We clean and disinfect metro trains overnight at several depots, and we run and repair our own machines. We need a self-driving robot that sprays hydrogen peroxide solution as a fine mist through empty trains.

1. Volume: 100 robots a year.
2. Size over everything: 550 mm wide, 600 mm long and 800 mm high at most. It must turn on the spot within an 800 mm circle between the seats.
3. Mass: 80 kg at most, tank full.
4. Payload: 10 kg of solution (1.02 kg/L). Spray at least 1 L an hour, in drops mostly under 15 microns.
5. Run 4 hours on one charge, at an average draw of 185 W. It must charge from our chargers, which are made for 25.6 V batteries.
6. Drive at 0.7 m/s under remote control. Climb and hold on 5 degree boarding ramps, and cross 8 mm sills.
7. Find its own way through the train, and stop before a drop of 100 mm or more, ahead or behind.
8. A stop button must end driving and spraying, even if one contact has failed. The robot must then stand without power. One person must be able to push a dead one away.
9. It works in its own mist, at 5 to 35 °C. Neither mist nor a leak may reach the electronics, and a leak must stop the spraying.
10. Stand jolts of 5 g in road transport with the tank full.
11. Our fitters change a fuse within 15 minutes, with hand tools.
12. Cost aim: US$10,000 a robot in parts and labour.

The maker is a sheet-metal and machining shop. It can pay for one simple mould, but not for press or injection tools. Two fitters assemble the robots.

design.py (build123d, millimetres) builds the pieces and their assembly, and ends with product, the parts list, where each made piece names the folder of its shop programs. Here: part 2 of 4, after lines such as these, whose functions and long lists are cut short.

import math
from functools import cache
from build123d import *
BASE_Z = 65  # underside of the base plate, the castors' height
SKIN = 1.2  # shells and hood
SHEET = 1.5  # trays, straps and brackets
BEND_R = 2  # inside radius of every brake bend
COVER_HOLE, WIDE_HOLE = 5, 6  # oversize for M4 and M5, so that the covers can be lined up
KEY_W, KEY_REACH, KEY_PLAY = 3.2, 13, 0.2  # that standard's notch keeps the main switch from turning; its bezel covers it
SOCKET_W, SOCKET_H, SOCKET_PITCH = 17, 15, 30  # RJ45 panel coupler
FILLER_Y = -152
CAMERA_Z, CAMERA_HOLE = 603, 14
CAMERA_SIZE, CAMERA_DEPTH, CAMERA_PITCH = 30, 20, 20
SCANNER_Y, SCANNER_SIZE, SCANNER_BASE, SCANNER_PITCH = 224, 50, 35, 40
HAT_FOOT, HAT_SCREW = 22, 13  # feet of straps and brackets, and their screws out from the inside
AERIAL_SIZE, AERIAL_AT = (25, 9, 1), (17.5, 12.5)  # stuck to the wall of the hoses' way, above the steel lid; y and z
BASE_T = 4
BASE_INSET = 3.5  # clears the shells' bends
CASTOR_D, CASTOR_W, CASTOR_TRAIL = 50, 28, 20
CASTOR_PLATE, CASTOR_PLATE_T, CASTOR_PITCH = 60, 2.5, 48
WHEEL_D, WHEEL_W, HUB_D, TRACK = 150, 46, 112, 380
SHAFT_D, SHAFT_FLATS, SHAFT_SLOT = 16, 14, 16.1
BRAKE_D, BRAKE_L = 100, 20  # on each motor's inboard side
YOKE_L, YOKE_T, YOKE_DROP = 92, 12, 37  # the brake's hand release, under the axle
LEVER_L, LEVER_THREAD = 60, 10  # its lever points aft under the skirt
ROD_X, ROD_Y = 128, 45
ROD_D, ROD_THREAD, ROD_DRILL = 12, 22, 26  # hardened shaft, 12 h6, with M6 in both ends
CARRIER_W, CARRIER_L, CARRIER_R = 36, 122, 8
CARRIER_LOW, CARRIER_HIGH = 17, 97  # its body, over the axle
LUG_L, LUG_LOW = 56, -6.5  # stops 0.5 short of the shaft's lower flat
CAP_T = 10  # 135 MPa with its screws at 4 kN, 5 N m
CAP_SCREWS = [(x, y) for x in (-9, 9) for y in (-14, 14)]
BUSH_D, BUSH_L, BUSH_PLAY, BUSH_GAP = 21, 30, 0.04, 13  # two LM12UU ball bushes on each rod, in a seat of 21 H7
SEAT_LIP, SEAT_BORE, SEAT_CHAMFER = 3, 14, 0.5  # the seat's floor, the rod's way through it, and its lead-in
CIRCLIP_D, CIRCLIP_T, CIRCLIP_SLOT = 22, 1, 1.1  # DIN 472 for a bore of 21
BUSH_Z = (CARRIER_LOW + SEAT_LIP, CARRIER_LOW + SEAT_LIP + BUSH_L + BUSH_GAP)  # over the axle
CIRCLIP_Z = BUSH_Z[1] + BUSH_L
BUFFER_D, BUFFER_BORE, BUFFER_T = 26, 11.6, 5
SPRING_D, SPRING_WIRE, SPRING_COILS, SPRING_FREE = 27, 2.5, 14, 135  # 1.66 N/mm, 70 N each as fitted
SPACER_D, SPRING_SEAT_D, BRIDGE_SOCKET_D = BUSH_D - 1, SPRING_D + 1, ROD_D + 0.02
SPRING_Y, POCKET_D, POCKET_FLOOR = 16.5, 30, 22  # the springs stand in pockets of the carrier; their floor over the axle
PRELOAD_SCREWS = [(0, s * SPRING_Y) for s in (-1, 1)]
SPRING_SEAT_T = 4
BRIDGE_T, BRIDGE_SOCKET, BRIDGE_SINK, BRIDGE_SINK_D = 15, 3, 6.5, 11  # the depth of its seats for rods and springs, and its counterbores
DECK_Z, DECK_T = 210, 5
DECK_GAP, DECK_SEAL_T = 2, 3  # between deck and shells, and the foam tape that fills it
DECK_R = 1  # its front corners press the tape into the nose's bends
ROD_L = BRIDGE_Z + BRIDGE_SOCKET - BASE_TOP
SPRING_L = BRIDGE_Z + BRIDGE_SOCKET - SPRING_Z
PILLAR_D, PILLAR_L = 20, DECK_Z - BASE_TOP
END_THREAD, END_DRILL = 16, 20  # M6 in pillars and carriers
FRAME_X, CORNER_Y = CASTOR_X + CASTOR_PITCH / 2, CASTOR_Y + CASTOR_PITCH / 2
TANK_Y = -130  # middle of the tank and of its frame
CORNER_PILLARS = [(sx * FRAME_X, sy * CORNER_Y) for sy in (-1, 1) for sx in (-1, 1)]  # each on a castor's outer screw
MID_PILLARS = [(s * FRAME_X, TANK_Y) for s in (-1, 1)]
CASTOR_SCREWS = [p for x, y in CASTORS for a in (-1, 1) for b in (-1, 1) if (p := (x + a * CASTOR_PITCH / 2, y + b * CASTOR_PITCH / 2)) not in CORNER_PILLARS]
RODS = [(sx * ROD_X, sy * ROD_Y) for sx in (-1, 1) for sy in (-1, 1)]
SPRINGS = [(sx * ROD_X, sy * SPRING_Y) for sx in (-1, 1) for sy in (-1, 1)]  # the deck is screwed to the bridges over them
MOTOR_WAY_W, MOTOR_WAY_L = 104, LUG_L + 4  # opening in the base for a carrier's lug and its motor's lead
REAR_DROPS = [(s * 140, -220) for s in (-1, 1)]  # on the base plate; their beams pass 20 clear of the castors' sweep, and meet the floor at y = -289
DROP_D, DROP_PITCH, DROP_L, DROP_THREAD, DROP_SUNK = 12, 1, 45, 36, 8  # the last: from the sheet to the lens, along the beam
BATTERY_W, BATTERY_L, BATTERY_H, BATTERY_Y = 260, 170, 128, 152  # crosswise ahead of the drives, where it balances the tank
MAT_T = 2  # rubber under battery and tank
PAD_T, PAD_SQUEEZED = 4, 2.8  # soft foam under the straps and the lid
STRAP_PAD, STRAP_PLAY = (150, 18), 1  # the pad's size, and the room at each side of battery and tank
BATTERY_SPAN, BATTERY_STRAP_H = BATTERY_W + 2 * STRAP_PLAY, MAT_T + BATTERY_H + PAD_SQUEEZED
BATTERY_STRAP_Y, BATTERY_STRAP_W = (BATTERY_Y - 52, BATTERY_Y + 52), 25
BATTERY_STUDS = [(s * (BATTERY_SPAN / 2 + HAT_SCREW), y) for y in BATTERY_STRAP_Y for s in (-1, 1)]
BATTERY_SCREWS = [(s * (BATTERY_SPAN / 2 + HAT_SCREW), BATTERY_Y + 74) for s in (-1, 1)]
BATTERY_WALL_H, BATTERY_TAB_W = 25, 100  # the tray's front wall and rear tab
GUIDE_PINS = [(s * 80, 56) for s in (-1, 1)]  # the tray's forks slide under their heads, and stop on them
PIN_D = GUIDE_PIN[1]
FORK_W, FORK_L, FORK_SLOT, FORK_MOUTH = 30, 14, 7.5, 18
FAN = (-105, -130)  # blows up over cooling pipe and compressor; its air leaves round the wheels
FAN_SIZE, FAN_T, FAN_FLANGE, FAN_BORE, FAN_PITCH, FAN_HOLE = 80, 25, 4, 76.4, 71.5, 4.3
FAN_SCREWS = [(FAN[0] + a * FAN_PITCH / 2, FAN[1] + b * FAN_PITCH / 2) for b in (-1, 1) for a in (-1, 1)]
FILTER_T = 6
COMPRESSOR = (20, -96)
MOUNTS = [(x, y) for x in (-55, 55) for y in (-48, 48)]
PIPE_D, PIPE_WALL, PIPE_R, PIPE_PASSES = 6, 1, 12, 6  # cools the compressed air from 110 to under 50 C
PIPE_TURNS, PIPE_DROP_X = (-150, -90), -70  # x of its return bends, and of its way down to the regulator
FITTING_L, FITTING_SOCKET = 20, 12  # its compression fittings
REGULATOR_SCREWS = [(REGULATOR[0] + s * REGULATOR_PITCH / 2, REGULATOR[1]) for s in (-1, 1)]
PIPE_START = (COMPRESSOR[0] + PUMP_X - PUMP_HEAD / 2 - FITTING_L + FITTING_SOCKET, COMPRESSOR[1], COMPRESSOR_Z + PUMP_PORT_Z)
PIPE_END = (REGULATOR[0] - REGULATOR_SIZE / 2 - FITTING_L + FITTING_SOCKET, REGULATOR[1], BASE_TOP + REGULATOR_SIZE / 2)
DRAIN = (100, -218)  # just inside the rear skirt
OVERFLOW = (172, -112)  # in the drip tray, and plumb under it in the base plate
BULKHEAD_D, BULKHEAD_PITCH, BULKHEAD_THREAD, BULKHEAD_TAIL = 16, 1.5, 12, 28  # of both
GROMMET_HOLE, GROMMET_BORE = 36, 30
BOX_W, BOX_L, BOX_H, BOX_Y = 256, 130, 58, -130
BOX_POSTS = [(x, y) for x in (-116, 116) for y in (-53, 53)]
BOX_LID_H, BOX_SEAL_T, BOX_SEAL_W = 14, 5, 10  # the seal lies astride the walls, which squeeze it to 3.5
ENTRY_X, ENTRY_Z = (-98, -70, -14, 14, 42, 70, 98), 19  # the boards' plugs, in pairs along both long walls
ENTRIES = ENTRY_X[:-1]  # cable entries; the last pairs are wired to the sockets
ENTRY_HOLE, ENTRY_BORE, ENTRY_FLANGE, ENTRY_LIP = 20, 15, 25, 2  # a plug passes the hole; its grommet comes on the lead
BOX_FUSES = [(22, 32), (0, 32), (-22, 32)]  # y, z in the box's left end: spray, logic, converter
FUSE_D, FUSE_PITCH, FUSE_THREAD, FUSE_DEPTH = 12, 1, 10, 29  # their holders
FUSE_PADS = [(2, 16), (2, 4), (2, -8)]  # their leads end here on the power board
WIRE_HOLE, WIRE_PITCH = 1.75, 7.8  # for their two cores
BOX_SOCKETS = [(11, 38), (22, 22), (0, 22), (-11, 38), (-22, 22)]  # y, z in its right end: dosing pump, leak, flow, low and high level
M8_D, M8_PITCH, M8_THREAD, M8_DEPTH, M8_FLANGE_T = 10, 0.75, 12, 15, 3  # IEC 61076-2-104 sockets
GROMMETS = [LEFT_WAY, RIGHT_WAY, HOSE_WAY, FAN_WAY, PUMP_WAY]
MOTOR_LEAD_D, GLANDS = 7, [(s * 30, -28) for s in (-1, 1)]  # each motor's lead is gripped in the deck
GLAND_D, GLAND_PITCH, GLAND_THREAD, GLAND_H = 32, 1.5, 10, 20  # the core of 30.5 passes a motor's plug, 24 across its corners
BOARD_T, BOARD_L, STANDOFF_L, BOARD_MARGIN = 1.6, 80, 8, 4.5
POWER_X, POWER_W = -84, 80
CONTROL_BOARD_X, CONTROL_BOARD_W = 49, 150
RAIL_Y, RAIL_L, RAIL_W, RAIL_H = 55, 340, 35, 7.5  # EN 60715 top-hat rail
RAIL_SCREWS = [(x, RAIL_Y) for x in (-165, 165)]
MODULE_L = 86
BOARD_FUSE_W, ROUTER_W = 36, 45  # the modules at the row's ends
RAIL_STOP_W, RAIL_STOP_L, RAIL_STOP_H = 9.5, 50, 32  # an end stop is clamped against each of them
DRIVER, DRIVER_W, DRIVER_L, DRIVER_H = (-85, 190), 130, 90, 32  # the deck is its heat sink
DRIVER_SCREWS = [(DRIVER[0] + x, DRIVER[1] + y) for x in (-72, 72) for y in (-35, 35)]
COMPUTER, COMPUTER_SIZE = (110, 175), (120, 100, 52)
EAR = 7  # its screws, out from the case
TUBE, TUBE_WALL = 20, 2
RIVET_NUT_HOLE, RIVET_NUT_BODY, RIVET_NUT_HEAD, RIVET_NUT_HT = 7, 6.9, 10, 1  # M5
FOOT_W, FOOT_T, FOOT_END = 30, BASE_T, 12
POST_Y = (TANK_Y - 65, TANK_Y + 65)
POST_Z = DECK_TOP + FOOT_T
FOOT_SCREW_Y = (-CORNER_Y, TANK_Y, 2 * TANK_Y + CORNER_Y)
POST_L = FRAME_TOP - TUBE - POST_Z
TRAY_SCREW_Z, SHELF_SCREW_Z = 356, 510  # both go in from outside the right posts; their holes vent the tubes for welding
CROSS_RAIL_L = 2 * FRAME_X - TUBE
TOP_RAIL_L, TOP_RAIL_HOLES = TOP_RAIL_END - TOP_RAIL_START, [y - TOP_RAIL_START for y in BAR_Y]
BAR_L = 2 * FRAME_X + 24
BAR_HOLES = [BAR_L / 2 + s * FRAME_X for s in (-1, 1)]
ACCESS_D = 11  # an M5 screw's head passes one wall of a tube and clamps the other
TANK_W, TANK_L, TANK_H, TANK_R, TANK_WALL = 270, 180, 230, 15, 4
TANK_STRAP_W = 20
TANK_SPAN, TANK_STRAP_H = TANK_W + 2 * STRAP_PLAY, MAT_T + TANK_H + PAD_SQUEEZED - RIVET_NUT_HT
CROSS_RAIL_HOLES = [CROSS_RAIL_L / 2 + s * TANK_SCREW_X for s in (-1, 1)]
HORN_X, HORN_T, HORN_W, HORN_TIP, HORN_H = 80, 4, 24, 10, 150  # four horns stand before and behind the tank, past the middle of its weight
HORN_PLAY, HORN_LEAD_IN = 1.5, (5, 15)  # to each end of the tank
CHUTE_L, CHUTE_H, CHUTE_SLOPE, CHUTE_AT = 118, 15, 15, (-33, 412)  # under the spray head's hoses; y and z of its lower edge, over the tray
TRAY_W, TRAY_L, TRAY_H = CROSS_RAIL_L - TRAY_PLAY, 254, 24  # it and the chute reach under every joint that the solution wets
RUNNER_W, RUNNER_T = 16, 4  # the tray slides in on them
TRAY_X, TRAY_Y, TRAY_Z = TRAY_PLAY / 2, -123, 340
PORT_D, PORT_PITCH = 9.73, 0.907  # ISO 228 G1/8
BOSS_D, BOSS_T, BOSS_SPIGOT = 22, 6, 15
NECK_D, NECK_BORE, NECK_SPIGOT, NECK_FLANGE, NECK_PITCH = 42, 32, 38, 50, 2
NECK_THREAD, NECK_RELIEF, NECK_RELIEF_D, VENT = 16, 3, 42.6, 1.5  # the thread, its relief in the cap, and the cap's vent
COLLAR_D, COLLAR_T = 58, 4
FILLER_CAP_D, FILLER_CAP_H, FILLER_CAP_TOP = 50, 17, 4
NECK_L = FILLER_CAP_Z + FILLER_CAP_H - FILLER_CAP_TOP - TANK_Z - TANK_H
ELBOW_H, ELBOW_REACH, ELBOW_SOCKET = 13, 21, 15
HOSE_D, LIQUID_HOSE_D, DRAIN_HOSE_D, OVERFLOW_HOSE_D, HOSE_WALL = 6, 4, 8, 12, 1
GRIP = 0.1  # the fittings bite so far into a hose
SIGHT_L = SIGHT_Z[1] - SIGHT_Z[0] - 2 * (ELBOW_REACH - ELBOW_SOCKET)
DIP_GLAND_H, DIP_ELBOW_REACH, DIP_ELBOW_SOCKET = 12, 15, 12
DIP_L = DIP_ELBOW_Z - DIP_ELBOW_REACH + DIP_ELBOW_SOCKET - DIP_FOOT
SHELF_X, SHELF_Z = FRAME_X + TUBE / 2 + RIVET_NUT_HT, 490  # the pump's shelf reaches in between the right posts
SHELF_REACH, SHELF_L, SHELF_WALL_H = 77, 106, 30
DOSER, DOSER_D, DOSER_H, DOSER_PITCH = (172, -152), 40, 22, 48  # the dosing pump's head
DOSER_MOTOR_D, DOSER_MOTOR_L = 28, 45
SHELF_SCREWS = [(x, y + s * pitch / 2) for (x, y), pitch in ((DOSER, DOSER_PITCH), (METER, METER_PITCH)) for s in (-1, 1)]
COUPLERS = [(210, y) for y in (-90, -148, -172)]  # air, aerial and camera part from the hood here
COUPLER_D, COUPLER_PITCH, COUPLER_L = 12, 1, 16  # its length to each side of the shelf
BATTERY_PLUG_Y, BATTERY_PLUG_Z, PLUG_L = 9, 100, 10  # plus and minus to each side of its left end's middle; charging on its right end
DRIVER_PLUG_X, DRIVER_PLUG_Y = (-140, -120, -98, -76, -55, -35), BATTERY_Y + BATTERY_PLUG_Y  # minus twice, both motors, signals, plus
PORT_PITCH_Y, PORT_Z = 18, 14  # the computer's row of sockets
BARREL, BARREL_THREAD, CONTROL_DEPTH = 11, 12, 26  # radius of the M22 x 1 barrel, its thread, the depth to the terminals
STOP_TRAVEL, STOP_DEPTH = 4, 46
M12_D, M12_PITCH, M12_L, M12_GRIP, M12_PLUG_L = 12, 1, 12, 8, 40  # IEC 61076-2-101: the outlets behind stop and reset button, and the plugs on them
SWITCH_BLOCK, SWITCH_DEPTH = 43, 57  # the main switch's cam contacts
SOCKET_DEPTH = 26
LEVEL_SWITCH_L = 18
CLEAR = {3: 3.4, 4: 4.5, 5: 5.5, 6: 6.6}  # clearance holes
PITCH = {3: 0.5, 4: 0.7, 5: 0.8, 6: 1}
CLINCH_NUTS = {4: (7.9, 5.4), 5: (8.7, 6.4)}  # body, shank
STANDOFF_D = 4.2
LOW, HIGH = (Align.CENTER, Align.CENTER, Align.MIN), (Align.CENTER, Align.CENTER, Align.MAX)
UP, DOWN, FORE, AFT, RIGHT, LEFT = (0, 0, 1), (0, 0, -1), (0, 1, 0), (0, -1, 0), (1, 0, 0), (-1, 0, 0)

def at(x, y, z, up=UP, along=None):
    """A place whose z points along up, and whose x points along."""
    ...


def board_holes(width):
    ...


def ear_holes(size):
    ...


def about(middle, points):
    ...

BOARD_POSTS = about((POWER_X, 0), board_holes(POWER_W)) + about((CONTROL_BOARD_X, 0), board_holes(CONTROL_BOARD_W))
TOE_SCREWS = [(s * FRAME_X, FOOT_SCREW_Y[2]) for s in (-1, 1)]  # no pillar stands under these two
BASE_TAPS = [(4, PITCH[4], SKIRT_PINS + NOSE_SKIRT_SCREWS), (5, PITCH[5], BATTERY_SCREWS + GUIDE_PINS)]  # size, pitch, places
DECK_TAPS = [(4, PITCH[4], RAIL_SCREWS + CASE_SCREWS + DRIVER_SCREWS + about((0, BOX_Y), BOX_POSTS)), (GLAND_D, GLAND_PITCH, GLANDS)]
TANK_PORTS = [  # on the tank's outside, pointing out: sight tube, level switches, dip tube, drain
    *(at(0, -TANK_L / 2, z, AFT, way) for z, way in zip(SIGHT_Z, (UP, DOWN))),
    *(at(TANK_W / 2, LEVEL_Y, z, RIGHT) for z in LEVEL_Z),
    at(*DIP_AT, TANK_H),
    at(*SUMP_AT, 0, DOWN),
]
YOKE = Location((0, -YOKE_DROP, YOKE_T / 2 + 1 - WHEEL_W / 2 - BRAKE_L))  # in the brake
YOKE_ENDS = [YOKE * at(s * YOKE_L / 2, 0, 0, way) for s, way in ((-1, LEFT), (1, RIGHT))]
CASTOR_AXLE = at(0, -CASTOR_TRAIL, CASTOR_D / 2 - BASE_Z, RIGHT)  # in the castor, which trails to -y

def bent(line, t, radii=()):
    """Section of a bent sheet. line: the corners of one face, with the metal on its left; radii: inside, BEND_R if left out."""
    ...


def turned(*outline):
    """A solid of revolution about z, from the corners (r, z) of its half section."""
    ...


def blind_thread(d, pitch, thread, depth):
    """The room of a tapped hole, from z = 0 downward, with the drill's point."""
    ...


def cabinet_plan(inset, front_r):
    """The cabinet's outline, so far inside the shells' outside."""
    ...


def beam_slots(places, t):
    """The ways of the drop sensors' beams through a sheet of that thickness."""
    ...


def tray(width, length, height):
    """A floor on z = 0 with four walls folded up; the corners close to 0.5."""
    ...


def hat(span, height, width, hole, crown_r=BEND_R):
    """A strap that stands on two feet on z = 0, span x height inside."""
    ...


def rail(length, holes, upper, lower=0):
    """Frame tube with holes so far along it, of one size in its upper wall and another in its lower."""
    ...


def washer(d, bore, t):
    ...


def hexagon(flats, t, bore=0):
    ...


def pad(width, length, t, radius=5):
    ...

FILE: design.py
# ================================================================ chassis
def make_base_plate():
    """All of it lies under the skirt"""
    with BuildPart() as plate:
        with BuildSketch():
            add(cabinet_plan(BASE_INSET, 4))
            add(beam_slots(REAR_DROPS, BASE_T), mode=Mode.SUBTRACT)
            with GridLocations(TRACK, 0, 2, 1):  # wheels
                RectangleRounded(WHEEL_W + 10, WHEEL_D + 14, 8, mode=Mode.SUBTRACT)
            with GridLocations(TRACK - WHEEL_W - BRAKE_L + 10, 0, 2, 1):  # brakes
                RectangleRounded(BRAKE_L + 16, BRAKE_D + 6, 6, mode=Mode.SUBTRACT)
            with GridLocations(2 * ROD_X, 0, 2, 1):  # carriers' lugs and motor leads
                RectangleRounded(MOTOR_WAY_W, MOTOR_WAY_L, 6, mode=Mode.SUBTRACT)
            with Locations((0, BATTERY_Y)), GridLocations(BATTERY_W / 2, 0, 2, 1):  # saves weight under the battery
                RectangleRounded(BATTERY_W / 2 - 30, BATTERY_L - 50, 20, mode=Mode.SUBTRACT)
            with Locations(FAN):
                Circle(FAN_BORE / 2, mode=Mode.SUBTRACT)
            for d, *_, holes in (*BASE_TAPS, (CLEAR[4], FAN_SCREWS + REGULATOR_SCREWS + about(COMPRESSOR, MOUNTS)), (CLEAR[6], CASTOR_SCREWS + CORNER_PILLARS + MID_PILLARS + RODS),
                                 (BULKHEAD_D + 0.4, [DRAIN, OVERFLOW])):
                with Locations(holes):
                    Circle(d / 2, mode=Mode.SUBTRACT)
        extrude(amount=BASE_T)
    return plate.part


def make_pillar():
    """Between base plate and deck"""
    with BuildPart() as pillar:
        Cylinder(PILLAR_D / 2, PILLAR_L, align=LOW)
        chamfer(pillar.edges().filter_by(GeomType.CIRCLE), 0.5)
        with Locations(at(0, 0, 0, DOWN), at(0, 0, PILLAR_L)):
            add(blind_thread(6, PITCH[6], END_THREAD, END_DRILL), mode=Mode.SUBTRACT)
    return pillar.part


def make_guide_rod():
    """The bridge sets the rods' spacing; their feet follow it in clearance holes, and are tightened last"""
    with BuildPart() as rod:
        Cylinder(ROD_D / 2, ROD_L, align=LOW)
        chamfer(rod.edges().filter_by(GeomType.CIRCLE), 0.5)
        with Locations(at(0, 0, 0, DOWN), at(0, 0, ROD_L)):
            add(blind_thread(6, PITCH[6], ROD_THREAD, ROD_DRILL), mode=Mode.SUBTRACT)
    return rod.part


def make_rod_bridge():
    """Joins two rods and seats both springs; its own screws wind it down the last 16 against them, so the deck comes off freely"""
    with BuildPart() as bridge:
        add(pad(CARRIER_W, CARRIER_L, BRIDGE_T, CARRIER_R))
        with GridLocations(0, 2 * ROD_Y, 1, 2):
            Cylinder(BRIDGE_SOCKET_D / 2, BRIDGE_SOCKET, align=LOW, mode=Mode.SUBTRACT)
        chamfer([e for e in bridge.edges().filter_by(GeomType.CIRCLE).group_by(Axis.Z)[0] if e.radius < CARRIER_R - 1], SEAT_CHAMFER)
        with Locations((0, 0, BRIDGE_T)), GridLocations(0, 2 * ROD_Y, 1, 2):
            CounterBoreHole(CLEAR[6] / 2, BRIDGE_SINK_D / 2, BRIDGE_SINK)
        with GridLocations(0, 2 * SPRING_Y, 1, 2):
            Cylinder(SPRING_SEAT_D / 2, BRIDGE_SOCKET, align=LOW, mode=Mode.SUBTRACT)
            Hole(3)  # M6 for the deck
    return bridge.part


def make_wheel_carrier():
    """Its origin is on the axle, which runs along x"""
    with BuildPart() as carrier:
        with BuildSketch(Plane.XY.offset(CARRIER_LOW)):
            RectangleRounded(CARRIER_W, CARRIER_L, CARRIER_R)
        extrude(amount=CARRIER_HIGH - CARRIER_LOW)
        with Locations((0, 0, LUG_LOW)):
            Box(CARRIER_W, LUG_L, CARRIER_LOW - LUG_LOW, align=LOW)
        with Locations((0, 0, SHAFT_FLATS / 2)):  # the shaft lies in this slot, flat upward
            Box(CARRIER_W, SHAFT_SLOT, SHAFT_FLATS, align=HIGH, mode=Mode.SUBTRACT)
        with GridLocations(0, 2 * ROD_Y, 1, 2):
            Cylinder(SEAT_BORE / 2, CARRIER_HIGH, align=LOW, mode=Mode.SUBTRACT)
            with Locations((0, 0, BUSH_Z[0])):
                Cylinder(BUSH_D / 2, CARRIER_HIGH, align=LOW, mode=Mode.SUBTRACT)
            with Locations((0, 0, CIRCLIP_Z)):
                Cylinder(CIRCLIP_D / 2, CIRCLIP_SLOT, align=LOW, mode=Mode.SUBTRACT)
        chamfer([e for e in carrier.edges().filter_by(GeomType.CIRCLE).group_by(Axis.Z)[-1] if e.radius > CARRIER_R + 1], SEAT_CHAMFER)
        with Locations((0, 0, POCKET_FLOOR)), GridLocations(0, 2 * SPRING_Y, 1, 2):
            Cylinder(POCKET_D / 2, CARRIER_HIGH, align=LOW, mode=Mode.SUBTRACT)
            Cylinder(3, POCKET_FLOOR - LUG_LOW, align=HIGH, mode=Mode.SUBTRACT)  # M6 for the preload screws
        with Locations([at(x, y, LUG_LOW, DOWN) for x, y in CAP_SCREWS]):
            add(blind_thread(6, PITCH[6], END_THREAD, END_DRILL), mode=Mode.SUBTRACT)
    return carrier.part


def make_bush_spacer():
    """Holds two ball bushes apart"""
    return washer(SPACER_D, SEAT_BORE, BUSH_GAP)


def make_shaft_cap():
    """Clamps the motor shaft's flats; a key reaches the preload screws through it"""
    with BuildPart() as cap:
        with BuildSketch():
            RectangleRounded(CARRIER_W, LUG_L, 4)
            with Locations(CAP_SCREWS + PRELOAD_SCREWS):
                Circle(CLEAR[6] / 2, mode=Mode.SUBTRACT)
        extrude(amount=CAP_T)
    return cap.part


def make_wheel_spring():
    return washer(SPRING_D, SPRING_D - 2 * SPRING_WIRE, SPRING_L)


def make_spring_seat():
    """Rides on its preload screw, in the spring's pocket"""
    with BuildPart() as seat:
        Cylinder(POCKET_D / 2 - 0.5, SPRING_SEAT_T, align=LOW)
    return seat.part


def make_buffer_ring():
    return washer(BUFFER_D, BUFFER_BORE, BUFFER_T)


def make_battery_tray():
    """Slides in from the front with battery and straps until its forks stop on the guide pins; two screws then hold it"""
    half, wide, edge = BATTERY_L / 2 + STRAP_PLAY + SHEET, BATTERY_SPAN / 2 + HAT_FOOT, BEND_R + SHEET
    pins = [(x, y - BATTERY_Y) for x, y in GUIDE_PINS]
    with BuildPart() as cradle:
        extrude(Plane.YZ * bent([(edge - half, 0), (half, 0), (half, BATTERY_WALL_H)], SHEET), wide, both=True)
        extrude(Plane.YZ * bent([(-half, BATTERY_WALL_H), (-half, 0), (0, 0)], SHEET), BATTERY_TAB_W / 2, both=True)
        with BuildSketch():
            with Locations(pins):
                RectangleRounded(FORK_W, 2 * FORK_L, 3)
                with Locations((0, (PIN_D - FORK_SLOT) / 2)):
                    Circle(FORK_SLOT / 2, mode=Mode.SUBTRACT)
                    Polygon((FORK_SLOT / 2, 0), (-FORK_SLOT / 2, 0), (-FORK_SLOT / 2, -4), (-FORK_MOUTH / 2, -FORK_L), (FORK_MOUTH / 2, -FORK_L), (FORK_SLOT / 2, -4), align=None, mode=Mode.SUBTRACT)
        extrude(amount=SHEET)
        for d, holes in ((5, BATTERY_STUDS), (CLEAR[5], BATTERY_SCREWS)):
            with Locations([(x, y - BATTERY_Y) for x, y in holes]):
                Hole(d / 2)
    return cradle.part


def make_battery_mat():
    return pad(BATTERY_W - 4, BATTERY_L - 4, MAT_T)


def make_battery_strap():
    return hat(BATTERY_SPAN, BATTERY_STRAP_H, BATTERY_STRAP_W, CLEAR[5])


def make_strap_pad():
    """Takes up the scatter of battery and tank under their straps"""
    return pad(*STRAP_PAD, PAD_T, 3)


def make_deck():
    """Carries the electrics and the frame. Their 55 W leave through it and through 1.1 m2 of shell, with the shut bay 8 K over the room"""
    with BuildPart() as deck:
        with BuildSketch():
            add(cabinet_plan(SKIN + DECK_GAP, DECK_R))
            for d, *_, holes in (*DECK_TAPS, (CLEAR[6], CORNER_PILLARS + MID_PILLARS + SPRINGS + TOE_SCREWS), (GROMMET_HOLE, GROMMETS)):
                with Locations(holes):
                    Circle(d / 2, mode=Mode.SUBTRACT)
        extrude(amount=DECK_T)
    return deck.part


def make_cooling_pipe():
    """Winds over the fan from the compressor to the regulator, and is springy enough for the compressor's shake; its origin is the robot's"""
    (x, y, z), (end_x, end_y, end_z) = PIPE_START, PIPE_END
    with BuildPart() as pipe:
        with BuildLine() as path:
            for k in range(PIPE_PASSES - 1):
                turn, out = PIPE_TURNS[k % 2], PIPE_R if k % 2 else -PIPE_R
                Line((x, y, z), (turn, y, z))
                ThreePointArc((turn, y, z), (turn + out, y - PIPE_R, z), (turn, y - 2 * PIPE_R, z))
                x, y = turn, y - 2 * PIPE_R
            FilletPolyline((x, y, z), (PIPE_DROP_X, y, z), (PIPE_DROP_X, y, end_z), (end_x, end_y, end_z), radius=PIPE_R)
        with BuildSketch(Plane(PIPE_START, FORE, LEFT)):
            Circle(PIPE_D / 2)
            Circle(PIPE_D / 2 - PIPE_WALL, mode=Mode.SUBTRACT)
        sweep(path=path.wire())
    return pipe.part


# ================================================================ electronics box
def make_electronics_box():
    """Keeps drips and mist off both boards; its corners are closed with sealant, drawn open"""
    with BuildPart() as box:
        add(tray(BOX_W, BOX_L, BOX_H))
        with Locations(BOX_POSTS):
            Cylinder(CLEAR[4] / 2, 4 * SHEET, mode=Mode.SUBTRACT)
        with Locations(BOARD_POSTS):
            Cylinder(STANDOFF_D / 2, 4 * SHEET, mode=Mode.SUBTRACT)
        with Locations([at(x, 0, ENTRY_Z, FORE) for x in ENTRIES]):
            Cylinder(ENTRY_HOLE / 2, 2 * BOX_L, mode=Mode.SUBTRACT)
        for s, d, places in ((-1, FUSE_D, BOX_FUSES), (1, M8_D, BOX_SOCKETS)):
            with Locations([at(s * BOX_W / 2, y, z, RIGHT) for y, z in places]):
                Cylinder(d / 2 + 0.15, 4 * SHEET, mode=Mode.SUBTRACT)
    return box.part


def make_box_lid():
    with BuildPart() as lid:
        add(tray(BOX_W + BOX_SEAL_W + 2 * (BEND_R + SHEET), BOX_L + BOX_SEAL_W + 2 * (BEND_R + SHEET), BOX_LID_H))
        with Locations(BOX_POSTS):
            Cylinder(CLEAR[4] / 2, 4 * SHEET, mode=Mode.SUBTRACT)
    return lid.part


def make_box_seal():
    with BuildPart() as seal:
        with BuildSketch():
            RectangleRounded(BOX_W + BOX_SEAL_W, BOX_L + BOX_SEAL_W, 1)
            RectangleRounded(BOX_W - BOX_SEAL_W, BOX_L - BOX_SEAL_W, 2, mode=Mode.SUBTRACT)
        extrude(amount=BOX_SEAL_T)
    return seal.part


def bare_board(width):
    with BuildPart() as board:
        with BuildSketch():
            Rectangle(width, BOARD_L)
            with Locations(board_holes(width)):
                Circle(1.6, mode=Mode.SUBTRACT)
        extrude(amount=BOARD_T)
    return board.part


def make_power_board():
    with BuildPart() as board:
        add(bare_board(POWER_W))
        with Locations(FUSE_PADS), GridLocations(WIRE_PITCH, 0, 2, 1):
            Hole(WIRE_HOLE / 2)
    return board.part


def make_control_board():
    return bare_board(CONTROL_BOARD_W)


# ================================================================ frame
def make_frame_foot():
    """Under one side's two posts"""
    with BuildPart() as foot:
        with BuildSketch():
            RectangleRounded(FOOT_W, FOOT_SCREW_Y[2] - FOOT_SCREW_Y[0] + 2 * FOOT_END, 12)
            with Locations([(0, y - TANK_Y) for y in FOOT_SCREW_Y]):
                Circle(CLEAR[6] / 2, mode=Mode.SUBTRACT)
        extrude(amount=FOOT_T)
    return foot.part


def make_post():
    with BuildPart() as post:
        add(rail(POST_L, [TRAY_SCREW_Z - POST_Z], WIDE_HOLE, ACCESS_D))
        with Locations((SHELF_SCREW_Z - POST_Z, 0, 0)):
            Cylinder(RIVET_NUT_HOLE / 2, TUBE, align=HIGH, mode=Mode.SUBTRACT)
    return post.part


def make_cross_rail():
    """Carries the tank; the straps are screwed to its rivet nuts"""
    return rail(CROSS_RAIL_L, CROSS_RAIL_HOLES, RIVET_NUT_HOLE)


def make_tank_horn():
    """Welded to a cross rail's outside; x runs out from the tank's middle, and y up from the rail's top."""
    root, face, (ramp, rise) = POST_Y[1] - TANK_Y + TUBE / 2, TANK_L / 2 + HORN_PLAY, HORN_LEAD_IN
    with BuildPart() as horn:
        with BuildSketch() as outline:
            Polygon((root, -TUBE), (face + HORN_W, -TUBE), (face + HORN_W, HORN_H / 3), (face + ramp + HORN_TIP, HORN_H), (face + ramp, HORN_H), (face, HORN_H - rise), (face, 0), (root, 0), align=None)
            fillet([outline.vertices().sort_by_distance(p)[0] for p in ((face, 0), (face + HORN_W, -TUBE), (face, HORN_H - rise))], 8)
            fillet(outline.vertices().group_by(Axis.Y)[-1], 3)
        extrude(amount=HORN_T)
    return horn.part


def make_leak_chute():
    """Welded between the front horns: what leaks in the spray head, or runs down its hoses, falls on it and runs back into the drip tray"""
    half = HORN_X - HORN_T / 2
    with BuildPart() as chute:
        extrude(Plane.XZ * bent([(-half, CHUTE_H), (-half, 0), (half, 0), (half, CHUTE_H)], SHEET), CHUTE_L, FORE)
    return chute.part


def make_tray_runner():
    """Welded from below to the inside of two posts"""
    return pad(RUNNER_W, POST_Y[1] - POST_Y[0] + TUBE + 10, RUNNER_T, 3)


def make_top_rail():
    return rail(TOP_RAIL_L, TOP_RAIL_HOLES, RIVET_NUT_HOLE)


def make_top_bar():
    """Backs the lid; its screws go in through the upper wall"""
    return rail(BAR_L, BAR_HOLES, ACCESS_D, CLEAR[5])


def make_lid_pad():
    return pad(2 * FRAME_X - 30, TUBE - 2 * TUBE_WALL, PAD_T, 3)

# ================================================================ tank and pump shelf
def make_drip_tray():
    """Lies on its runners between the posts, under tank, fittings and pump, and drains under the robot; its corners are closed with sealant, drawn open"""
    with BuildPart() as drip:
        add(tray(TRAY_W, TRAY_L, TRAY_H))
        with Locations([at(TRAY_W / 2, y - TRAY_Y, TRAY_SCREW_Z - TRAY_Z, RIGHT) for y in POST_Y]):
            Cylinder(CLINCH_NUTS[5][1] / 2, 4 * SHEET, mode=Mode.SUBTRACT)
        with Locations((OVERFLOW[0] - TRAY_X, OVERFLOW[1] - TRAY_Y)):
            Hole(BULKHEAD_D / 2 + 0.2)
    return drip.part


def make_tank_mat():
    """Stuck on each cross rail"""
    return pad(TANK_W - 2 * TANK_R + 10, TUBE - 2 * TUBE_WALL, MAT_T, 3)


def tank_skin(inset=0):
    with BuildPart() as skin:
        with Locations((0, 0, inset)):
            Box(TANK_W - 2 * inset, TANK_L - 2 * inset, TANK_H - 2 * inset, align=LOW)
        fillet(skin.edges(), TANK_R - inset)
    return skin.part


def make_tank():
    """Stands behind the level slot"""
    with BuildPart() as tank:
        add(tank_skin())
        add(tank_skin(TANK_WALL), mode=Mode.SUBTRACT)
        with Locations(TANK_PORTS):
            Cylinder(BOSS_SPIGOT / 2, 4 * TANK_WALL, mode=Mode.SUBTRACT)
        with Locations((0, FILLER_Y - TANK_Y, TANK_H)):
            Cylinder(NECK_SPIGOT / 2, 4 * TANK_WALL, mode=Mode.SUBTRACT)
    return tank.part


def make_tank_boss():
    """Spin-welded into the tank's wall and tapped G1/8"""
    spigot = BOSS_SPIGOT / 2 - 0.05
    return turned((PORT_D / 2, -TANK_WALL), (spigot - 0.5, -TANK_WALL), (spigot, 0.5 - TANK_WALL), (spigot, 0), (BOSS_D / 2, 0), (BOSS_D / 2, BOSS_T), (PORT_D / 2, BOSS_T))


def make_filler_neck():
    """Spin-welded into the tank's top; M42 x 2 for the cap"""
    spigot, neck = NECK_SPIGOT / 2 - 0.05, NECK_D / 2
    return turned((NECK_BORE / 2, -TANK_WALL), (spigot - 0.5, -TANK_WALL), (spigot, 0.5 - TANK_WALL), (spigot, 0), (NECK_FLANGE / 2, 0), (NECK_FLANGE / 2, 4), (neck, 4), (neck, NECK_L - 1.5), (neck - 1.5, NECK_L), (NECK_BORE / 2, NECK_L))


def make_filler_collar():
    """Grips the neck and covers the gap in the lid."""
    return washer(COLLAR_D, NECK_D - 1, COLLAR_T)


def make_filler_cap():
    neck, cap, depth = NECK_D / 2, FILLER_CAP_D / 2, FILLER_CAP_H - FILLER_CAP_TOP
    # the hole in its middle vents the tank
    return turned((neck, 0), (cap - 0.5, 0), (cap, 0.5), (cap, FILLER_CAP_H - 2), (cap - 2, FILLER_CAP_H), (VENT / 2, FILLER_CAP_H), (VENT / 2, depth), (NECK_RELIEF_D / 2, depth), (NECK_RELIEF_D / 2, depth - NECK_RELIEF), (neck, depth - NECK_RELIEF))


def make_tank_strap():
    return hat(TANK_SPAN, TANK_STRAP_H, TANK_STRAP_W, CLEAR[5], TANK_R)


def make_sight_tube():
    return washer(HOSE_D, HOSE_D - 2 * HOSE_WALL, SIGHT_L)


def make_dip_tube():
    return washer(LIQUID_HOSE_D, LIQUID_HOSE_D - 2 * HOSE_WALL, DIP_L)


def make_pump_shelf():
    """Screwed to the right posts from outside; its origin is on the robot's vertical axis, level with the shelf's underside"""
    outside, ears = SHELF_X + SHEET, 10
    with BuildPart() as shelf:
        extrude(Plane.XZ.offset(-TANK_Y) * bent([(SHELF_X - SHELF_REACH, 0), (outside, 0), (outside, ears)], SHEET), SHELF_L / 2, both=True)
        with BuildSketch(Plane.YZ.offset(SHELF_X)):
            with Locations((TANK_Y, ears)):
                RectangleRounded(POST_Y[1] - POST_Y[0] + TUBE, SHELF_WALL_H - ears, 4, align=(Align.CENTER, Align.MIN))
            with Locations([(y, SHELF_SCREW_Z - SHELF_Z) for y in POST_Y]):
                Circle(WIDE_HOLE / 2, mode=Mode.SUBTRACT)
        extrude(amount=SHEET)
        for d, holes in ((DOSER_MOTOR_D + 1, [DOSER]), (CLEAR[3], SHELF_SCREWS), (COUPLER_D + 0.3, COUPLERS)):
            with Locations(holes):
                Hole(d / 2)
    return shelf.part


# ================================================================ bought: running gear
def make_castor_plate():
    with BuildPart() as plate:
        with BuildSketch():
            RectangleRounded(CASTOR_PLATE, CASTOR_PLATE, 6)
            with GridLocations(CASTOR_PITCH, CASTOR_PITCH, 2, 2):
                Circle(CLEAR[6] / 2, mode=Mode.SUBTRACT)
        extrude(amount=-CASTOR_PLATE_T)
        add(turned((0, -1), (0, -13), (8, -13), (8, -11.6), (5, -11.6), (5, -6), (20, -6), (18, -1)))  # ball race and king pin
    return plate.part


def make_castor_fork():
    y, z, half = -CASTOR_TRAIL, CASTOR_D / 2 - BASE_Z, CASTOR_W / 2 + 0.5
    with BuildPart() as fork:
        with BuildSketch(Plane.YZ):
            Polygon((-24, -9), (y - 7, z), (y + 5, z - 5), (16, -14), (16, -9), align=None)
            with Locations((y, z)):
                Circle(7.5)
        extrude(amount=half + 2, both=True)
        with Locations((0, 0, -11.5)):
            Box(2 * half, 2 * CASTOR_D, BASE_Z, align=HIGH, mode=Mode.SUBTRACT)
        with Locations((0, 0, -6.1)):
            Cylinder(20, 2.9, align=HIGH)  # lower ball race
        Cylinder(5.1, 30, mode=Mode.SUBTRACT)
        with Locations(CASTOR_AXLE):
            Cylinder(4, 2 * CASTOR_W, mode=Mode.SUBTRACT)
    return fork.part


def make_castor_axle():
    half = CASTOR_W / 2 + 2.5
    return turned((0, -half - 2), (4, -half - 2), (5.5, -half), (4, -half), (4, half), (5.5, half), (4, half + 2), (0, half + 2))


def make_castor_hub():
    half, rim = CASTOR_W / 2, CASTOR_D / 2 - 6
    return turned((4.05, -half), (9, -half), (10, 3 - half), (rim - 3, 3 - half), (rim - 2, -half), (rim, -half), (rim, half), (rim - 2, half), (rim - 3, half - 3), (10, half - 3), (9, half), (4.05, half))


def make_castor_tyre():
    with BuildPart() as tyre:
        with BuildSketch(Plane.XZ) as section:
            with Locations((CASTOR_D / 2 - 3, 0)):
                Rectangle(6, CASTOR_W)
            with Locations((CASTOR_D / 2, 0)):
                Rectangle(9, 2, mode=Mode.SUBTRACT)  # between the twin treads
            fillet(section.vertices().group_by(Axis.X)[-1], 2)
        revolve(axis=Axis.Z)
    return tyre.part


def make_hub_stator():
    """Hollow shaft with flats, wound stator and encoder"""
    shoulder, end = ROD_X + CARRIER_W / 2 - TRACK / 2, ROD_X - CARRIER_W / 2 - 2 - TRACK / 2
    with BuildPart() as stator:
        add(turned((4, end), (SHAFT_D / 2 - 0.5, end), (SHAFT_D / 2, end + 0.5), (SHAFT_D / 2, shoulder), (12, shoulder), (12, -24), (8.5, -24), (8.5, -10), (11, -10), (11, -3), (30, -3), (30, -12), (47, -12),
                   (47, 12), (30, 12), (30, 3), (11, 3), (11, 10), (8.5, 10), (8.5, 20), (0, 20), (0, 0), (4, 0)))
        with PolarLocations(41, 18):  # winding slots
            Box(12, 3, 24, mode=Mode.SUBTRACT)
        with Locations((0, 0, shoulder)), GridLocations(0, SHAFT_FLATS + 4, 1, 2):
            Box(SHAFT_D, 4, shoulder - end, align=HIGH, mode=Mode.SUBTRACT)
    return stator.part


def make_hub_brake():
    """Magnet, springs, both friction plates and the release yoke, on the shaft; the rotor's disc runs between the plates"""
    outer, face = BRAKE_D / 2, -WHEEL_W / 2
    with BuildPart() as brake:
        add(turned((12, face - BRAKE_L), (outer - 1, face - BRAKE_L), (outer, face - BRAKE_L + 1), (outer, face - 1), (19, face - 1), (19, face - 2.8), (outer - 4, face - 2.8), (outer - 4, face - 6.2), (12, face - 6.2)))
        with Locations(YOKE):
            Box(YOKE_L, YOKE_T, YOKE_T)
        with Locations(YOKE_ENDS):
            Cylinder(3, LEVER_THREAD + 2, align=HIGH, mode=Mode.SUBTRACT)
    return brake.part


def make_brake_lever():
    """Pulled inward, it frees the brake and latches"""
    return turned((0, -LEVER_THREAD), (2.5, -LEVER_THREAD), (3, 0.5 - LEVER_THREAD), (3, 0), (4, 0), (4, LEVER_L - 20), (5.5, LEVER_L - 18), (5.5, LEVER_L - 2), (3.5, LEVER_L), (0, LEVER_L))


def make_hub_bearing():
    with BuildPart() as bearing:
        add(turned((8.5, -5), (11, -5), (11, -4.5), (15, -4.5), (15, -5), (17.45, -5), (17.45, 5), (15, 5), (15, 4.5), (11, 4.5), (11, 5), (8.5, 5)))
    return bearing.part


def make_hub_rotor():
    half, rim = WHEEL_W / 2, HUB_D / 2
    with BuildPart() as rotor:
        add(turned((8.6, -half), (22, -half), (26, 3 - half), (rim - 8, 3 - half), (rim - 6, -half), (rim, -half), (rim, half), (rim - 6, half), (rim - 8, half - 3), (26, half - 3), (22, half), (0, half),
                   (0, 20.5), (15, 20.5), (15, 20.05), (17.5, 20.05), (17.5, 10), (22, 10), (24, 16), (47.5, 16), (47.5, -16), (24, -16), (22, -10), (17.5, -10), (17.5, -20.05), (15, -20.05), (15, -20.5), (8.6, -20.5)))
        add(turned((13, -half), (18, -half), (18, -half - 3), (BRAKE_D / 2 - 5, -half - 3), (BRAKE_D / 2 - 5, -half - 6), (13, -half - 6)))  # brake disc
        with Locations((0, 0, half)), PolarLocations(rim - 3, 6):  # sunk cover screws
            Cylinder(2, 2, mode=Mode.SUBTRACT)
    return rotor.part


def make_tyre():
    with BuildPart() as tyre:
        with BuildSketch(Plane.XZ) as section:
            with Locations(((WHEEL_D + HUB_D) / 4, 0)):
                Rectangle((WHEEL_D - HUB_D) / 2, WHEEL_W)
            fillet(section.vertices().group_by(Axis.X)[-1], 9)
            with Locations((WHEEL_D / 2, 0)), GridLocations(0, 14, 1, 2):  # tread grooves
                Rectangle(5, 2.5, mode=Mode.SUBTRACT)
        revolve(axis=Axis.Z)
    return tyre.part


def make_bush():
    """Its balls and its outer grooves are left out"""
    bore, body = (ROD_D + BUSH_PLAY) / 2, BUSH_D / 2
    return turned((bore, 0.6), (8.7, 0.6), (8.7, 0), (body - 0.4, 0), (body, 0.4), (body, BUSH_L - 0.4), (body - 0.4, BUSH_L), (8.7, BUSH_L), (8.7, BUSH_L - 0.6), (bore, BUSH_L - 0.6))


def make_circlip():
    with BuildPart() as ring:
        with BuildSketch():
            Circle(CIRCLIP_D / 2)
            with Locations((0, -0.5)):
                Circle(CIRCLIP_D / 2 - 2, mode=Mode.SUBTRACT)
            with PolarLocations(CIRCLIP_D / 2 - 2.1, 2, 241, 116):  # lugs
                Circle(2)
                Circle(1, mode=Mode.SUBTRACT)
            Rectangle(5, CIRCLIP_D, align=(Align.CENTER, Align.MAX), mode=Mode.SUBTRACT)
        extrude(amount=CIRCLIP_T)
    return ring.part


# ================================================================ bought: electrics
def make_battery():
    with BuildPart() as battery:
        Box(BATTERY_W, BATTERY_L, BATTERY_H, align=LOW)
        fillet(battery.edges(), 4)
        with Locations(*(at(-BATTERY_W / 2, s * BATTERY_PLUG_Y, BATTERY_PLUG_Z, LEFT) for s in (-1, 1)), at(BATTERY_W / 2, 0, BATTERY_PLUG_Z, RIGHT)):
            Box(16, 14, PLUG_L, align=LOW)  # keyed plugs
    return battery.part


def make_motor_driver():
    with BuildPart() as driver:
        Box(DRIVER_W + 26, DRIVER_L, 3, align=LOW)
        Box(DRIVER_W, DRIVER_L, DRIVER_H, align=LOW)
        with Locations((0, 15, DRIVER_H)), GridLocations(10, 0, 11, 1):  # cooling ribs
            Box(5, DRIVER_L - 40, 12, mode=Mode.SUBTRACT)
        with Locations([(x - DRIVER[0], DRIVER_PLUG_Y - DRIVER[1], DRIVER_H) for x in DRIVER_PLUG_X]):  # keyed plugs
            Box(16, 18, PLUG_L, align=LOW)
        with Locations([(x - DRIVER[0], y - DRIVER[1]) for x, y in DRIVER_SCREWS]):
            Hole(CLEAR[4] / 2)
    return driver.part


def make_fan_frame():
    with BuildPart() as frame:
        with BuildSketch(Plane.XY, Plane.XY.offset(FAN_T - FAN_FLANGE)):
            RectangleRounded(FAN_SIZE, FAN_SIZE, 4)
        extrude(amount=FAN_FLANGE)
        Cylinder(FAN_SIZE / 2 - 0.2, FAN_T, align=LOW)
        with GridLocations(FAN_PITCH, FAN_PITCH, 2, 2):  # closed corners, which bear the screws
            Cylinder(4, FAN_T, align=LOW)
            Hole(FAN_HOLE / 2)
        Hole(FAN_BORE / 2)
        with BuildSketch(Plane.XY.offset(FAN_T)):  # motor and its struts
            Circle(17)
            Rectangle(FAN_SIZE - 2, 4)
            Rectangle(4, FAN_SIZE - 2)
        extrude(amount=-3)
    return frame.part


def make_fan_rotor():
    with BuildPart() as rotor:
        with Locations((0, 0, 2)):
            Cylinder(17, FAN_T - 5, align=LOW)
        with PolarLocations(26, 7), Locations(Location((0, 0, 11.5), (40, 0, 0))):
            Box(21, 19, 1.2)
    return rotor.part


def make_fan_filter():
    """Its mat is left out"""
    with BuildPart() as guard:
        add(pad(FAN_SIZE + 4, FAN_SIZE + 4, FILTER_T))
        with BuildSketch():
            with GridLocations(0, 8, 1, 8):
                Rectangle(FAN_SIZE - 20, 5.5)
        extrude(amount=FILTER_T, mode=Mode.SUBTRACT)
        with GridLocations(FAN_PITCH, FAN_PITCH, 2, 2):
            Hole(CLEAR[4] / 2)
    return guard.part


def make_aerial():
    return pad(*AERIAL_SIZE, 1)


def make_drop_sensor():
    return turned((0, 0.5), (5, 0.5), (5, 0), (DROP_D / 2, 0), (DROP_D / 2, DROP_THREAD), (4, DROP_THREAD), (4, DROP_L), (0, DROP_L))


def make_drop_nut():
    return hexagon(18, 6, DROP_D)


def make_panel_fuse():
    """Its cap turns off by hand, and brings the fuse with it."""
    with BuildPart() as holder:
        add(turned((0, -FUSE_DEPTH), (5, -FUSE_DEPTH), (5, -FUSE_THREAD), (FUSE_D / 2, -FUSE_THREAD), (FUSE_D / 2, 0), (8, 0), (8, 3), (7, 3), (7, 13), (6, 14), (0, 14)))
        with Locations((0, 0, 4)), PolarLocations(7.3, 12):
            Cylinder(0.9, 10, align=LOW, mode=Mode.SUBTRACT)
    return holder.part


def make_box_socket():
    """Its contacts and its thread for the plug are left out"""
    return turned((0, -M8_DEPTH), (3, -M8_DEPTH), (3, -M8_THREAD), (M8_D / 2, -M8_THREAD), (M8_D / 2, 0), (6.5, 0), (6.5, M8_FLANGE_T), (4, M8_FLANGE_T), (4, -4), (2.6, -4), (2.6, M8_FLANGE_T), (0, M8_FLANGE_T))


def make_socket_nut():
    return hexagon(12, 2.5, M8_D)


def make_deck_seal():
    """Stuck round the deck's edge; the shells squeeze it by a third"""
    with BuildPart() as tape:
        with BuildSketch():
            add(cabinet_plan(SKIN, BEND_R))
            add(cabinet_plan(SKIN + DECK_SEAL_T, 0.1), mode=Mode.SUBTRACT)
        extrude(amount=DECK_T)
    return tape.part


def make_grommet():
    """Its skin is pierced smaller than each lead and closes round it; drawn open"""
    hole, bore = GROMMET_HOLE / 2, GROMMET_BORE / 2
    return turned((bore, -1.5), (hole + 2, -1.5), (hole + 2, 0), (hole, 0), (hole, DECK_T), (hole + 2, DECK_T), (hole + 2, DECK_T + 1.5), (bore, DECK_T + 1.5))


def make_box_grommet():
    """Its skin is pierced smaller than the cable and closes round it; drawn open"""
    hole, bore, flange = ENTRY_HOLE / 2, ENTRY_BORE / 2, ENTRY_FLANGE / 2
    with BuildPart() as grommet:
        add(turned((bore, ENTRY_LIP), (flange, ENTRY_LIP), (flange, 0), (hole, 0), (hole, -SHEET), (flange, -SHEET), (flange, -SHEET - ENTRY_LIP), (bore, -SHEET - ENTRY_LIP)))
        fillet(grommet.edges().filter_by(GeomType.CIRCLE).group_by(SortBy.RADIUS)[-1], 0.8)
    return grommet.part


def make_motor_gland():
    """Its two halves close round a lead that has its plug on; drawn as one"""
    with BuildPart() as gland:
        add(hexagon(GLAND_D + 4, 5))
        add(turned((0, -GLAND_THREAD), (GLAND_D / 2, -GLAND_THREAD), (GLAND_D / 2, GLAND_H - 4), (GLAND_D / 2 - 4, GLAND_H), (0, GLAND_H)))
        Hole(MOTOR_LEAD_D / 2)
    return gland.part


def make_din_rail():
    with BuildPart() as din:
        line = [(-RAIL_W / 2, RAIL_H - 1), (-13.5, RAIL_H - 1), (-13.5, 0), (13.5, 0), (13.5, RAIL_H - 1), (RAIL_W / 2, RAIL_H - 1)]
        extrude(Plane.YZ * bent(line, 1, [0.8] * 4), RAIL_L / 2, both=True)
        with Locations([(x, 0) for x, _ in RAIL_SCREWS]):
            Hole(CLEAR[4] / 2)
    return din.part


def rail_module(width):
    """A DIN 43880 case that clips on the rail; wires enter at both ends"""
    half = RAIL_W / 2
    with BuildPart() as module:
        with BuildSketch(Plane.YZ):
            Polygon((-MODULE_L / 2, 4), (MODULE_L / 2, 4), (MODULE_L / 2, 48), (22.5, 48), (22.5, 68), (-22.5, 68), (-22.5, 48), (-MODULE_L / 2, 48), align=None)
            with Locations((0, RAIL_H)):
                Polygon((-half, 0), (-half, -1), (0.5 - half, -1), (0.5 - half, -1.6), (-half - 0.3, -3.5), (half + 0.3, -3.5), (half - 0.5, -1.6), (half - 0.5, -1), (half, -1), (half, 0), align=None, mode=Mode.SUBTRACT)
            with GridLocations(RAIL_W + 4, 0, 2, 1):  # frees the two catches
                Rectangle(1, 36, mode=Mode.SUBTRACT)
            with Locations((0, RAIL_H)), GridLocations(RAIL_W - 1, 0, 2, 1):
                Rectangle(1, 18 - RAIL_H, align=(Align.CENTER, Align.MIN), mode=Mode.SUBTRACT)
        extrude(amount=width / 2, both=True)
        with Locations((0, 0, 48)), GridLocations(9, MODULE_L - 18, int(width // 9), 2):  # terminal screws
            Cylinder(2.5, 8, mode=Mode.SUBTRACT)
    return module.part


def make_fuse_holder():
    return rail_module(27)


def make_board_fuse():
    return rail_module(BOARD_FUSE_W)


def make_contactor():
    return rail_module(45)


def make_safety_relay():
    return rail_module(27)


def make_converter():
    return rail_module(72)


def make_router():
    return rail_module(ROUTER_W)


def make_rail_stop():
    """Its screw draws two claws up under the rail's flanges"""
    with BuildPart() as stop:
        with BuildSketch(Plane.YZ):
            with Locations((0, 4)):
                Rectangle(RAIL_STOP_L, RAIL_STOP_H, align=(Align.CENTER, Align.MIN))
            with Locations((0, RAIL_H)):
                Rectangle(RAIL_W, 1, align=(Align.CENTER, Align.MAX), mode=Mode.SUBTRACT)
                Rectangle(RAIL_W - 1, RAIL_H, align=(Align.CENTER, Align.MAX), mode=Mode.SUBTRACT)
        extrude(amount=RAIL_STOP_W / 2, both=True)
        with Locations((0, 0, 4 + RAIL_STOP_H)):  # clamp screw
            Hole(3, 8)
    return stop.part


def make_computer():
    width, length, height = COMPUTER_SIZE
    with BuildPart() as computer:
        Box(width, length + 4 * EAR, 2, align=LOW)
        Box(*COMPUTER_SIZE, align=LOW)
        with Locations(ear_holes(COMPUTER_SIZE)):
            Hole(CLEAR[4] / 2)
        with Locations((0, 0, height)), GridLocations(8, 0, 14, 1):  # cooling fins
            Box(5, length, 28, mode=Mode.SUBTRACT)
        with Locations((-width / 2, 0, PORT_Z)), GridLocations(0, PORT_PITCH_Y, 1, 5):
            Box(2 * PLUG_L, 14, 12)
    return computer.part


def make_scanner():
    """Its origin is the top of its square foot, under the window."""
    with BuildPart() as scanner:
        with BuildSketch():
            RectangleRounded(SCANNER_SIZE, SCANNER_SIZE, 5)
        extrude(amount=-SCANNER_BASE)
        add(turned((0, 0), (21.5, 0), (21.5, 5), (20.5, 6), (17.5, 31), (18, 31), (18, 35), (16.5, 36.5), (0, 36.5)))
        with Locations((0, 0, -SCANNER_BASE)), GridLocations(SCANNER_PITCH, 0, 2, 1):
            Cylinder(1.5, 6, align=LOW, mode=Mode.SUBTRACT)
    return scanner.part


def make_camera():
    """Its origin is on the inside of the hood, and z points inward."""
    with BuildPart() as camera:
        with Locations((0, 0, 6)):
            Box(CAMERA_SIZE, CAMERA_SIZE, CAMERA_DEPTH - 6, align=LOW)
        add(turned((0, 0.8), (3, 0.8), (4.5, 0.1), (CAMERA_HOLE / 2 + 2, 0.1), (CAMERA_HOLE / 2 + 2, 6), (0, 6)))
        with Locations((0, 0, CAMERA_DEPTH)), GridLocations(CAMERA_PITCH, 0, 2, 1):
            Cylinder(1.5, 6, align=HIGH, mode=Mode.SUBTRACT)
    return camera.part


# ================================================================ bought: panel controls, z = 0 on the panel's outside
def barrel(*front):
    """A control's body: front is its outline outside the panel, from the barrel round to the axis."""
    return turned((0, -CONTROL_DEPTH), (BARREL - 1, -CONTROL_DEPTH), (BARREL - 1, -BARREL_THREAD), (BARREL, -BARREL_THREAD), (BARREL, 0), *front)


def make_panel_nut():
    with BuildPart() as nut:
        add(washer(29, 2 * BARREL, 5))
        with PolarLocations(14.5, 12):
            Cylinder(1.4, 5, align=LOW, mode=Mode.SUBTRACT)
    return nut.part


def make_stop_body():
    return turned((0, -BARREL_THREAD), (BARREL, -BARREL_THREAD), (BARREL, 0), (14, 0), (14, 3), (12, 4), (12, 14), (9, 14), (9, 7), (0, 7))


def make_stop_head():
    with BuildPart() as head:
        add(turned((0, 7 + STOP_TRAVEL), (8.9, 7 + STOP_TRAVEL), (8.9, 20), (12.3, 20), (12.3, 10), (15.5, 10), (16.5, 12), (16.5, 27), (20, 28), (20, 31.5), (18.5, 33), (10, 34), (0, 34)))
    return head.part


def make_stop_contacts():
    with BuildPart() as contacts:
        with Locations((0, 0, -BARREL_THREAD)):
            Box(29, 29, 6, align=HIGH)
            Box(20, 38, STOP_DEPTH - BARREL_THREAD, align=HIGH)
        with Locations((0, 0, -STOP_DEPTH)):
            Cylinder(M12_D / 2, M12_L, align=HIGH)
    return contacts.part


def make_reset_body():
    with BuildPart() as body:
        add(barrel((12.5, 0), (12.5, 1.4), (11.7, 2.2), (6.1, 2.2), (6.1, -2), (7.5, -2), (7.5, -3), (0, -3)))
        with Locations((0, 0, -CONTROL_DEPTH)):
            Cylinder(M12_D / 2, M12_L, align=HIGH)
    return body.part


def make_button_plug():
    """Its origin is on the outlet's end; its key and contacts are left out"""
    end = M12_GRIP - M12_PLUG_L
    return turned((0, end), (4, end), (5, end + 10), (6.5, end + 12), (6.5, -4), (7.5, -4), (7.5, M12_GRIP), (M12_D / 2, M12_GRIP), (M12_D / 2, 0), (0, 0))


def make_reset_button():
    return turned((0, -3), (7.4, -3), (7.4, -2), (6, -2), (6, 2), (5.6, 2.4), (0, 2.4))


def make_switch_body():
    with BuildPart() as body:
        add(barrel((15, 0), (15, 3), (14, 4), (4, 4), (4, -6), (0, -6)))
        with Locations((0, KEY_REACH - KEY_PLAY)):  # its lug lies in the shell's notch
            Box(KEY_W - KEY_PLAY, KEY_W, SKIN - KEY_PLAY, align=(Align.CENTER, Align.MAX, Align.MAX))
    return body.part


def make_switch_contacts():
    with BuildPart() as contacts:
        with BuildSketch(Plane.XY.offset(-BARREL_THREAD)):
            RectangleRounded(SWITCH_BLOCK, SWITCH_BLOCK, 6)
        extrude(amount=BARREL_THREAD - SWITCH_DEPTH)
        Cylinder(BARREL - 1, CONTROL_DEPTH, align=HIGH, mode=Mode.SUBTRACT)
    return contacts.part


def make_switch_lever():
    with BuildPart() as lever:
        add(turned((0, -6), (3.95, -6), (3.95, 4.1), (11, 4.1), (11, 8), (9.5, 9.5), (0, 9.5)))
        with BuildSketch(Plane.XY.offset(4.1)):
            with Locations((0, -19)):
                SlotOverall(30, 5.5, rotation=90)
        extrude(amount=4.5)
    return lever.part


def make_buzzer():
    return barrel((13, 0), (13, 2), (12, 3), (2.5, 3), (2.5, 1), (9, 1), (9, 0), (0, 0))


def make_buzzer_disc():
    return turned((0, 0), (9, 0), (9, 1), (2.4, 1), (2.4, 2.6), (0, 2.6))


def make_charge_inlet():
    with BuildPart() as inlet:
        add(barrel((18, 0), (18, 3), (15, 3), (15, 10), (11, 10), (11, 2), (9, 2), (9, -10), (0, -10)))
        with Locations((0, 0, -10)), PolarLocations(4.5, 3):  # plus, minus and pilot
            Cylinder(1.2, 10, align=LOW)
    return inlet.part


def make_inlet_cap():
    with BuildPart() as cap:
        add(turned((15, 3), (20, 3), (20, 10), (17.5, 12.5), (0, 13), (0, 10), (15, 10)))
        with Locations((22, 0, 9)):  # pull tab
            Box(10, 6, 3)
        with Locations(at(-22, 0, 7, FORE)):  # hinge
            Cylinder(4, 13)
    return cap.part


def make_network_socket():
    with BuildPart() as socket:
        with Locations((0, 0, -SKIN)):
            Box(SOCKET_W + 3, SOCKET_H + 3, SOCKET_DEPTH - SKIN, align=HIGH)
        with BuildSketch(Plane.XY.offset(-SKIN)):  # ears
            SlotOverall(SOCKET_PITCH + 9, 9)
        extrude(amount=-7)
        Box(SOCKET_W - 0.4, SOCKET_H - 0.4, SKIN, align=HIGH)
        Box(12, 8, 15, align=HIGH, mode=Mode.SUBTRACT)  # IEC 60603-7 jack
        with Locations((0, -5)):
            Box(6, 3, 15, align=HIGH, mode=Mode.SUBTRACT)
        with GridLocations(SOCKET_PITCH, 0, 2, 1):
            Hole(1.5)
    return socket.part


# ================================================================ bought: air and liquid
def port_stud(length=6):
    """G1/8 stud under a 13 mm hexagon, z = 0 on its seat."""
    with BuildPart() as stud:
        with BuildSketch():
            RegularPolygon(6.5, 6, major_radius=False)
        extrude(amount=5)
        Cylinder(PORT_D / 2, length, align=HIGH)
    return stud.part


def make_elbow(hose):
    bore = hose - 2 * HOSE_WALL
    with BuildPart() as elbow:
        add(port_stud())
        Cylinder(6, ELBOW_H + 6, align=LOW)
        with Locations(at(0, 0, ELBOW_H, RIGHT)):
            Cylinder(5.5, ELBOW_REACH, align=LOW)
            Cylinder(bore / 2 - 0.2, ELBOW_REACH, align=LOW, mode=Mode.SUBTRACT)
        with Locations(at(ELBOW_REACH, 0, ELBOW_H, RIGHT)):
            Cylinder(hose / 2 - GRIP, ELBOW_SOCKET, align=HIGH, mode=Mode.SUBTRACT)
        with Locations((0, 0, ELBOW_H + 3)):
            Cylinder(bore / 2, 30, align=HIGH, mode=Mode.SUBTRACT)
    return elbow.part


def make_dip_gland():
    """Bored through: the dip tube passes it unbroken, and its ferrule grips the tube."""
    with BuildPart() as gland:
        add(port_stud())
        add(hexagon(10, DIP_GLAND_H))
        Hole(LIQUID_HOSE_D / 2 - GRIP)
    return gland.part


def make_dip_elbow():
    """A collet and a seal in each leg; its origin is where their axes meet."""
    legs = at(0, 0, 0, DOWN), at(0, 0, 0, RIGHT)
    with BuildPart() as elbow:
        Box(9, 9, 9)
        with Locations(*legs):
            Cylinder(4.2, DIP_ELBOW_REACH, align=LOW)
        with Locations(*legs):
            with Locations((0, 0, -1.5)):
                Cylinder(1, DIP_ELBOW_REACH, align=LOW, mode=Mode.SUBTRACT)
            with Locations((0, 0, DIP_ELBOW_REACH)):
                Cylinder(LIQUID_HOSE_D / 2 - GRIP, DIP_ELBOW_SOCKET, align=HIGH, mode=Mode.SUBTRACT)
    return elbow.part


def make_pipe_fitting():
    with BuildPart() as fitting:
        add(port_stud())
        Cylinder(5, FITTING_L, align=LOW)
        with Locations((0, 0, FITTING_L - 10)):  # union nut
            add(hexagon(12, 10))
        with Locations((0, 0, FITTING_L)):
            CounterBoreHole(PIPE_D / 2 - PIPE_WALL, PIPE_D / 2, FITTING_SOCKET)
    return fitting.part


def make_level_switch():
    with BuildPart() as switch:
        add(port_stud(9))
        add(turned((0, -16), (4, -12), (4, 4), (5, 4), (5, LEVEL_SWITCH_L), (0, LEVEL_SWITCH_L)))
    return switch.part


def make_strainer():
    """Porous; drawn solid"""
    return turned((0, -6), (4, -6), (4, 12), (LIQUID_HOSE_D / 2 - GRIP, 12), (LIQUID_HOSE_D / 2 - GRIP, 0), (1, 0), (1, -4), (0, -4))
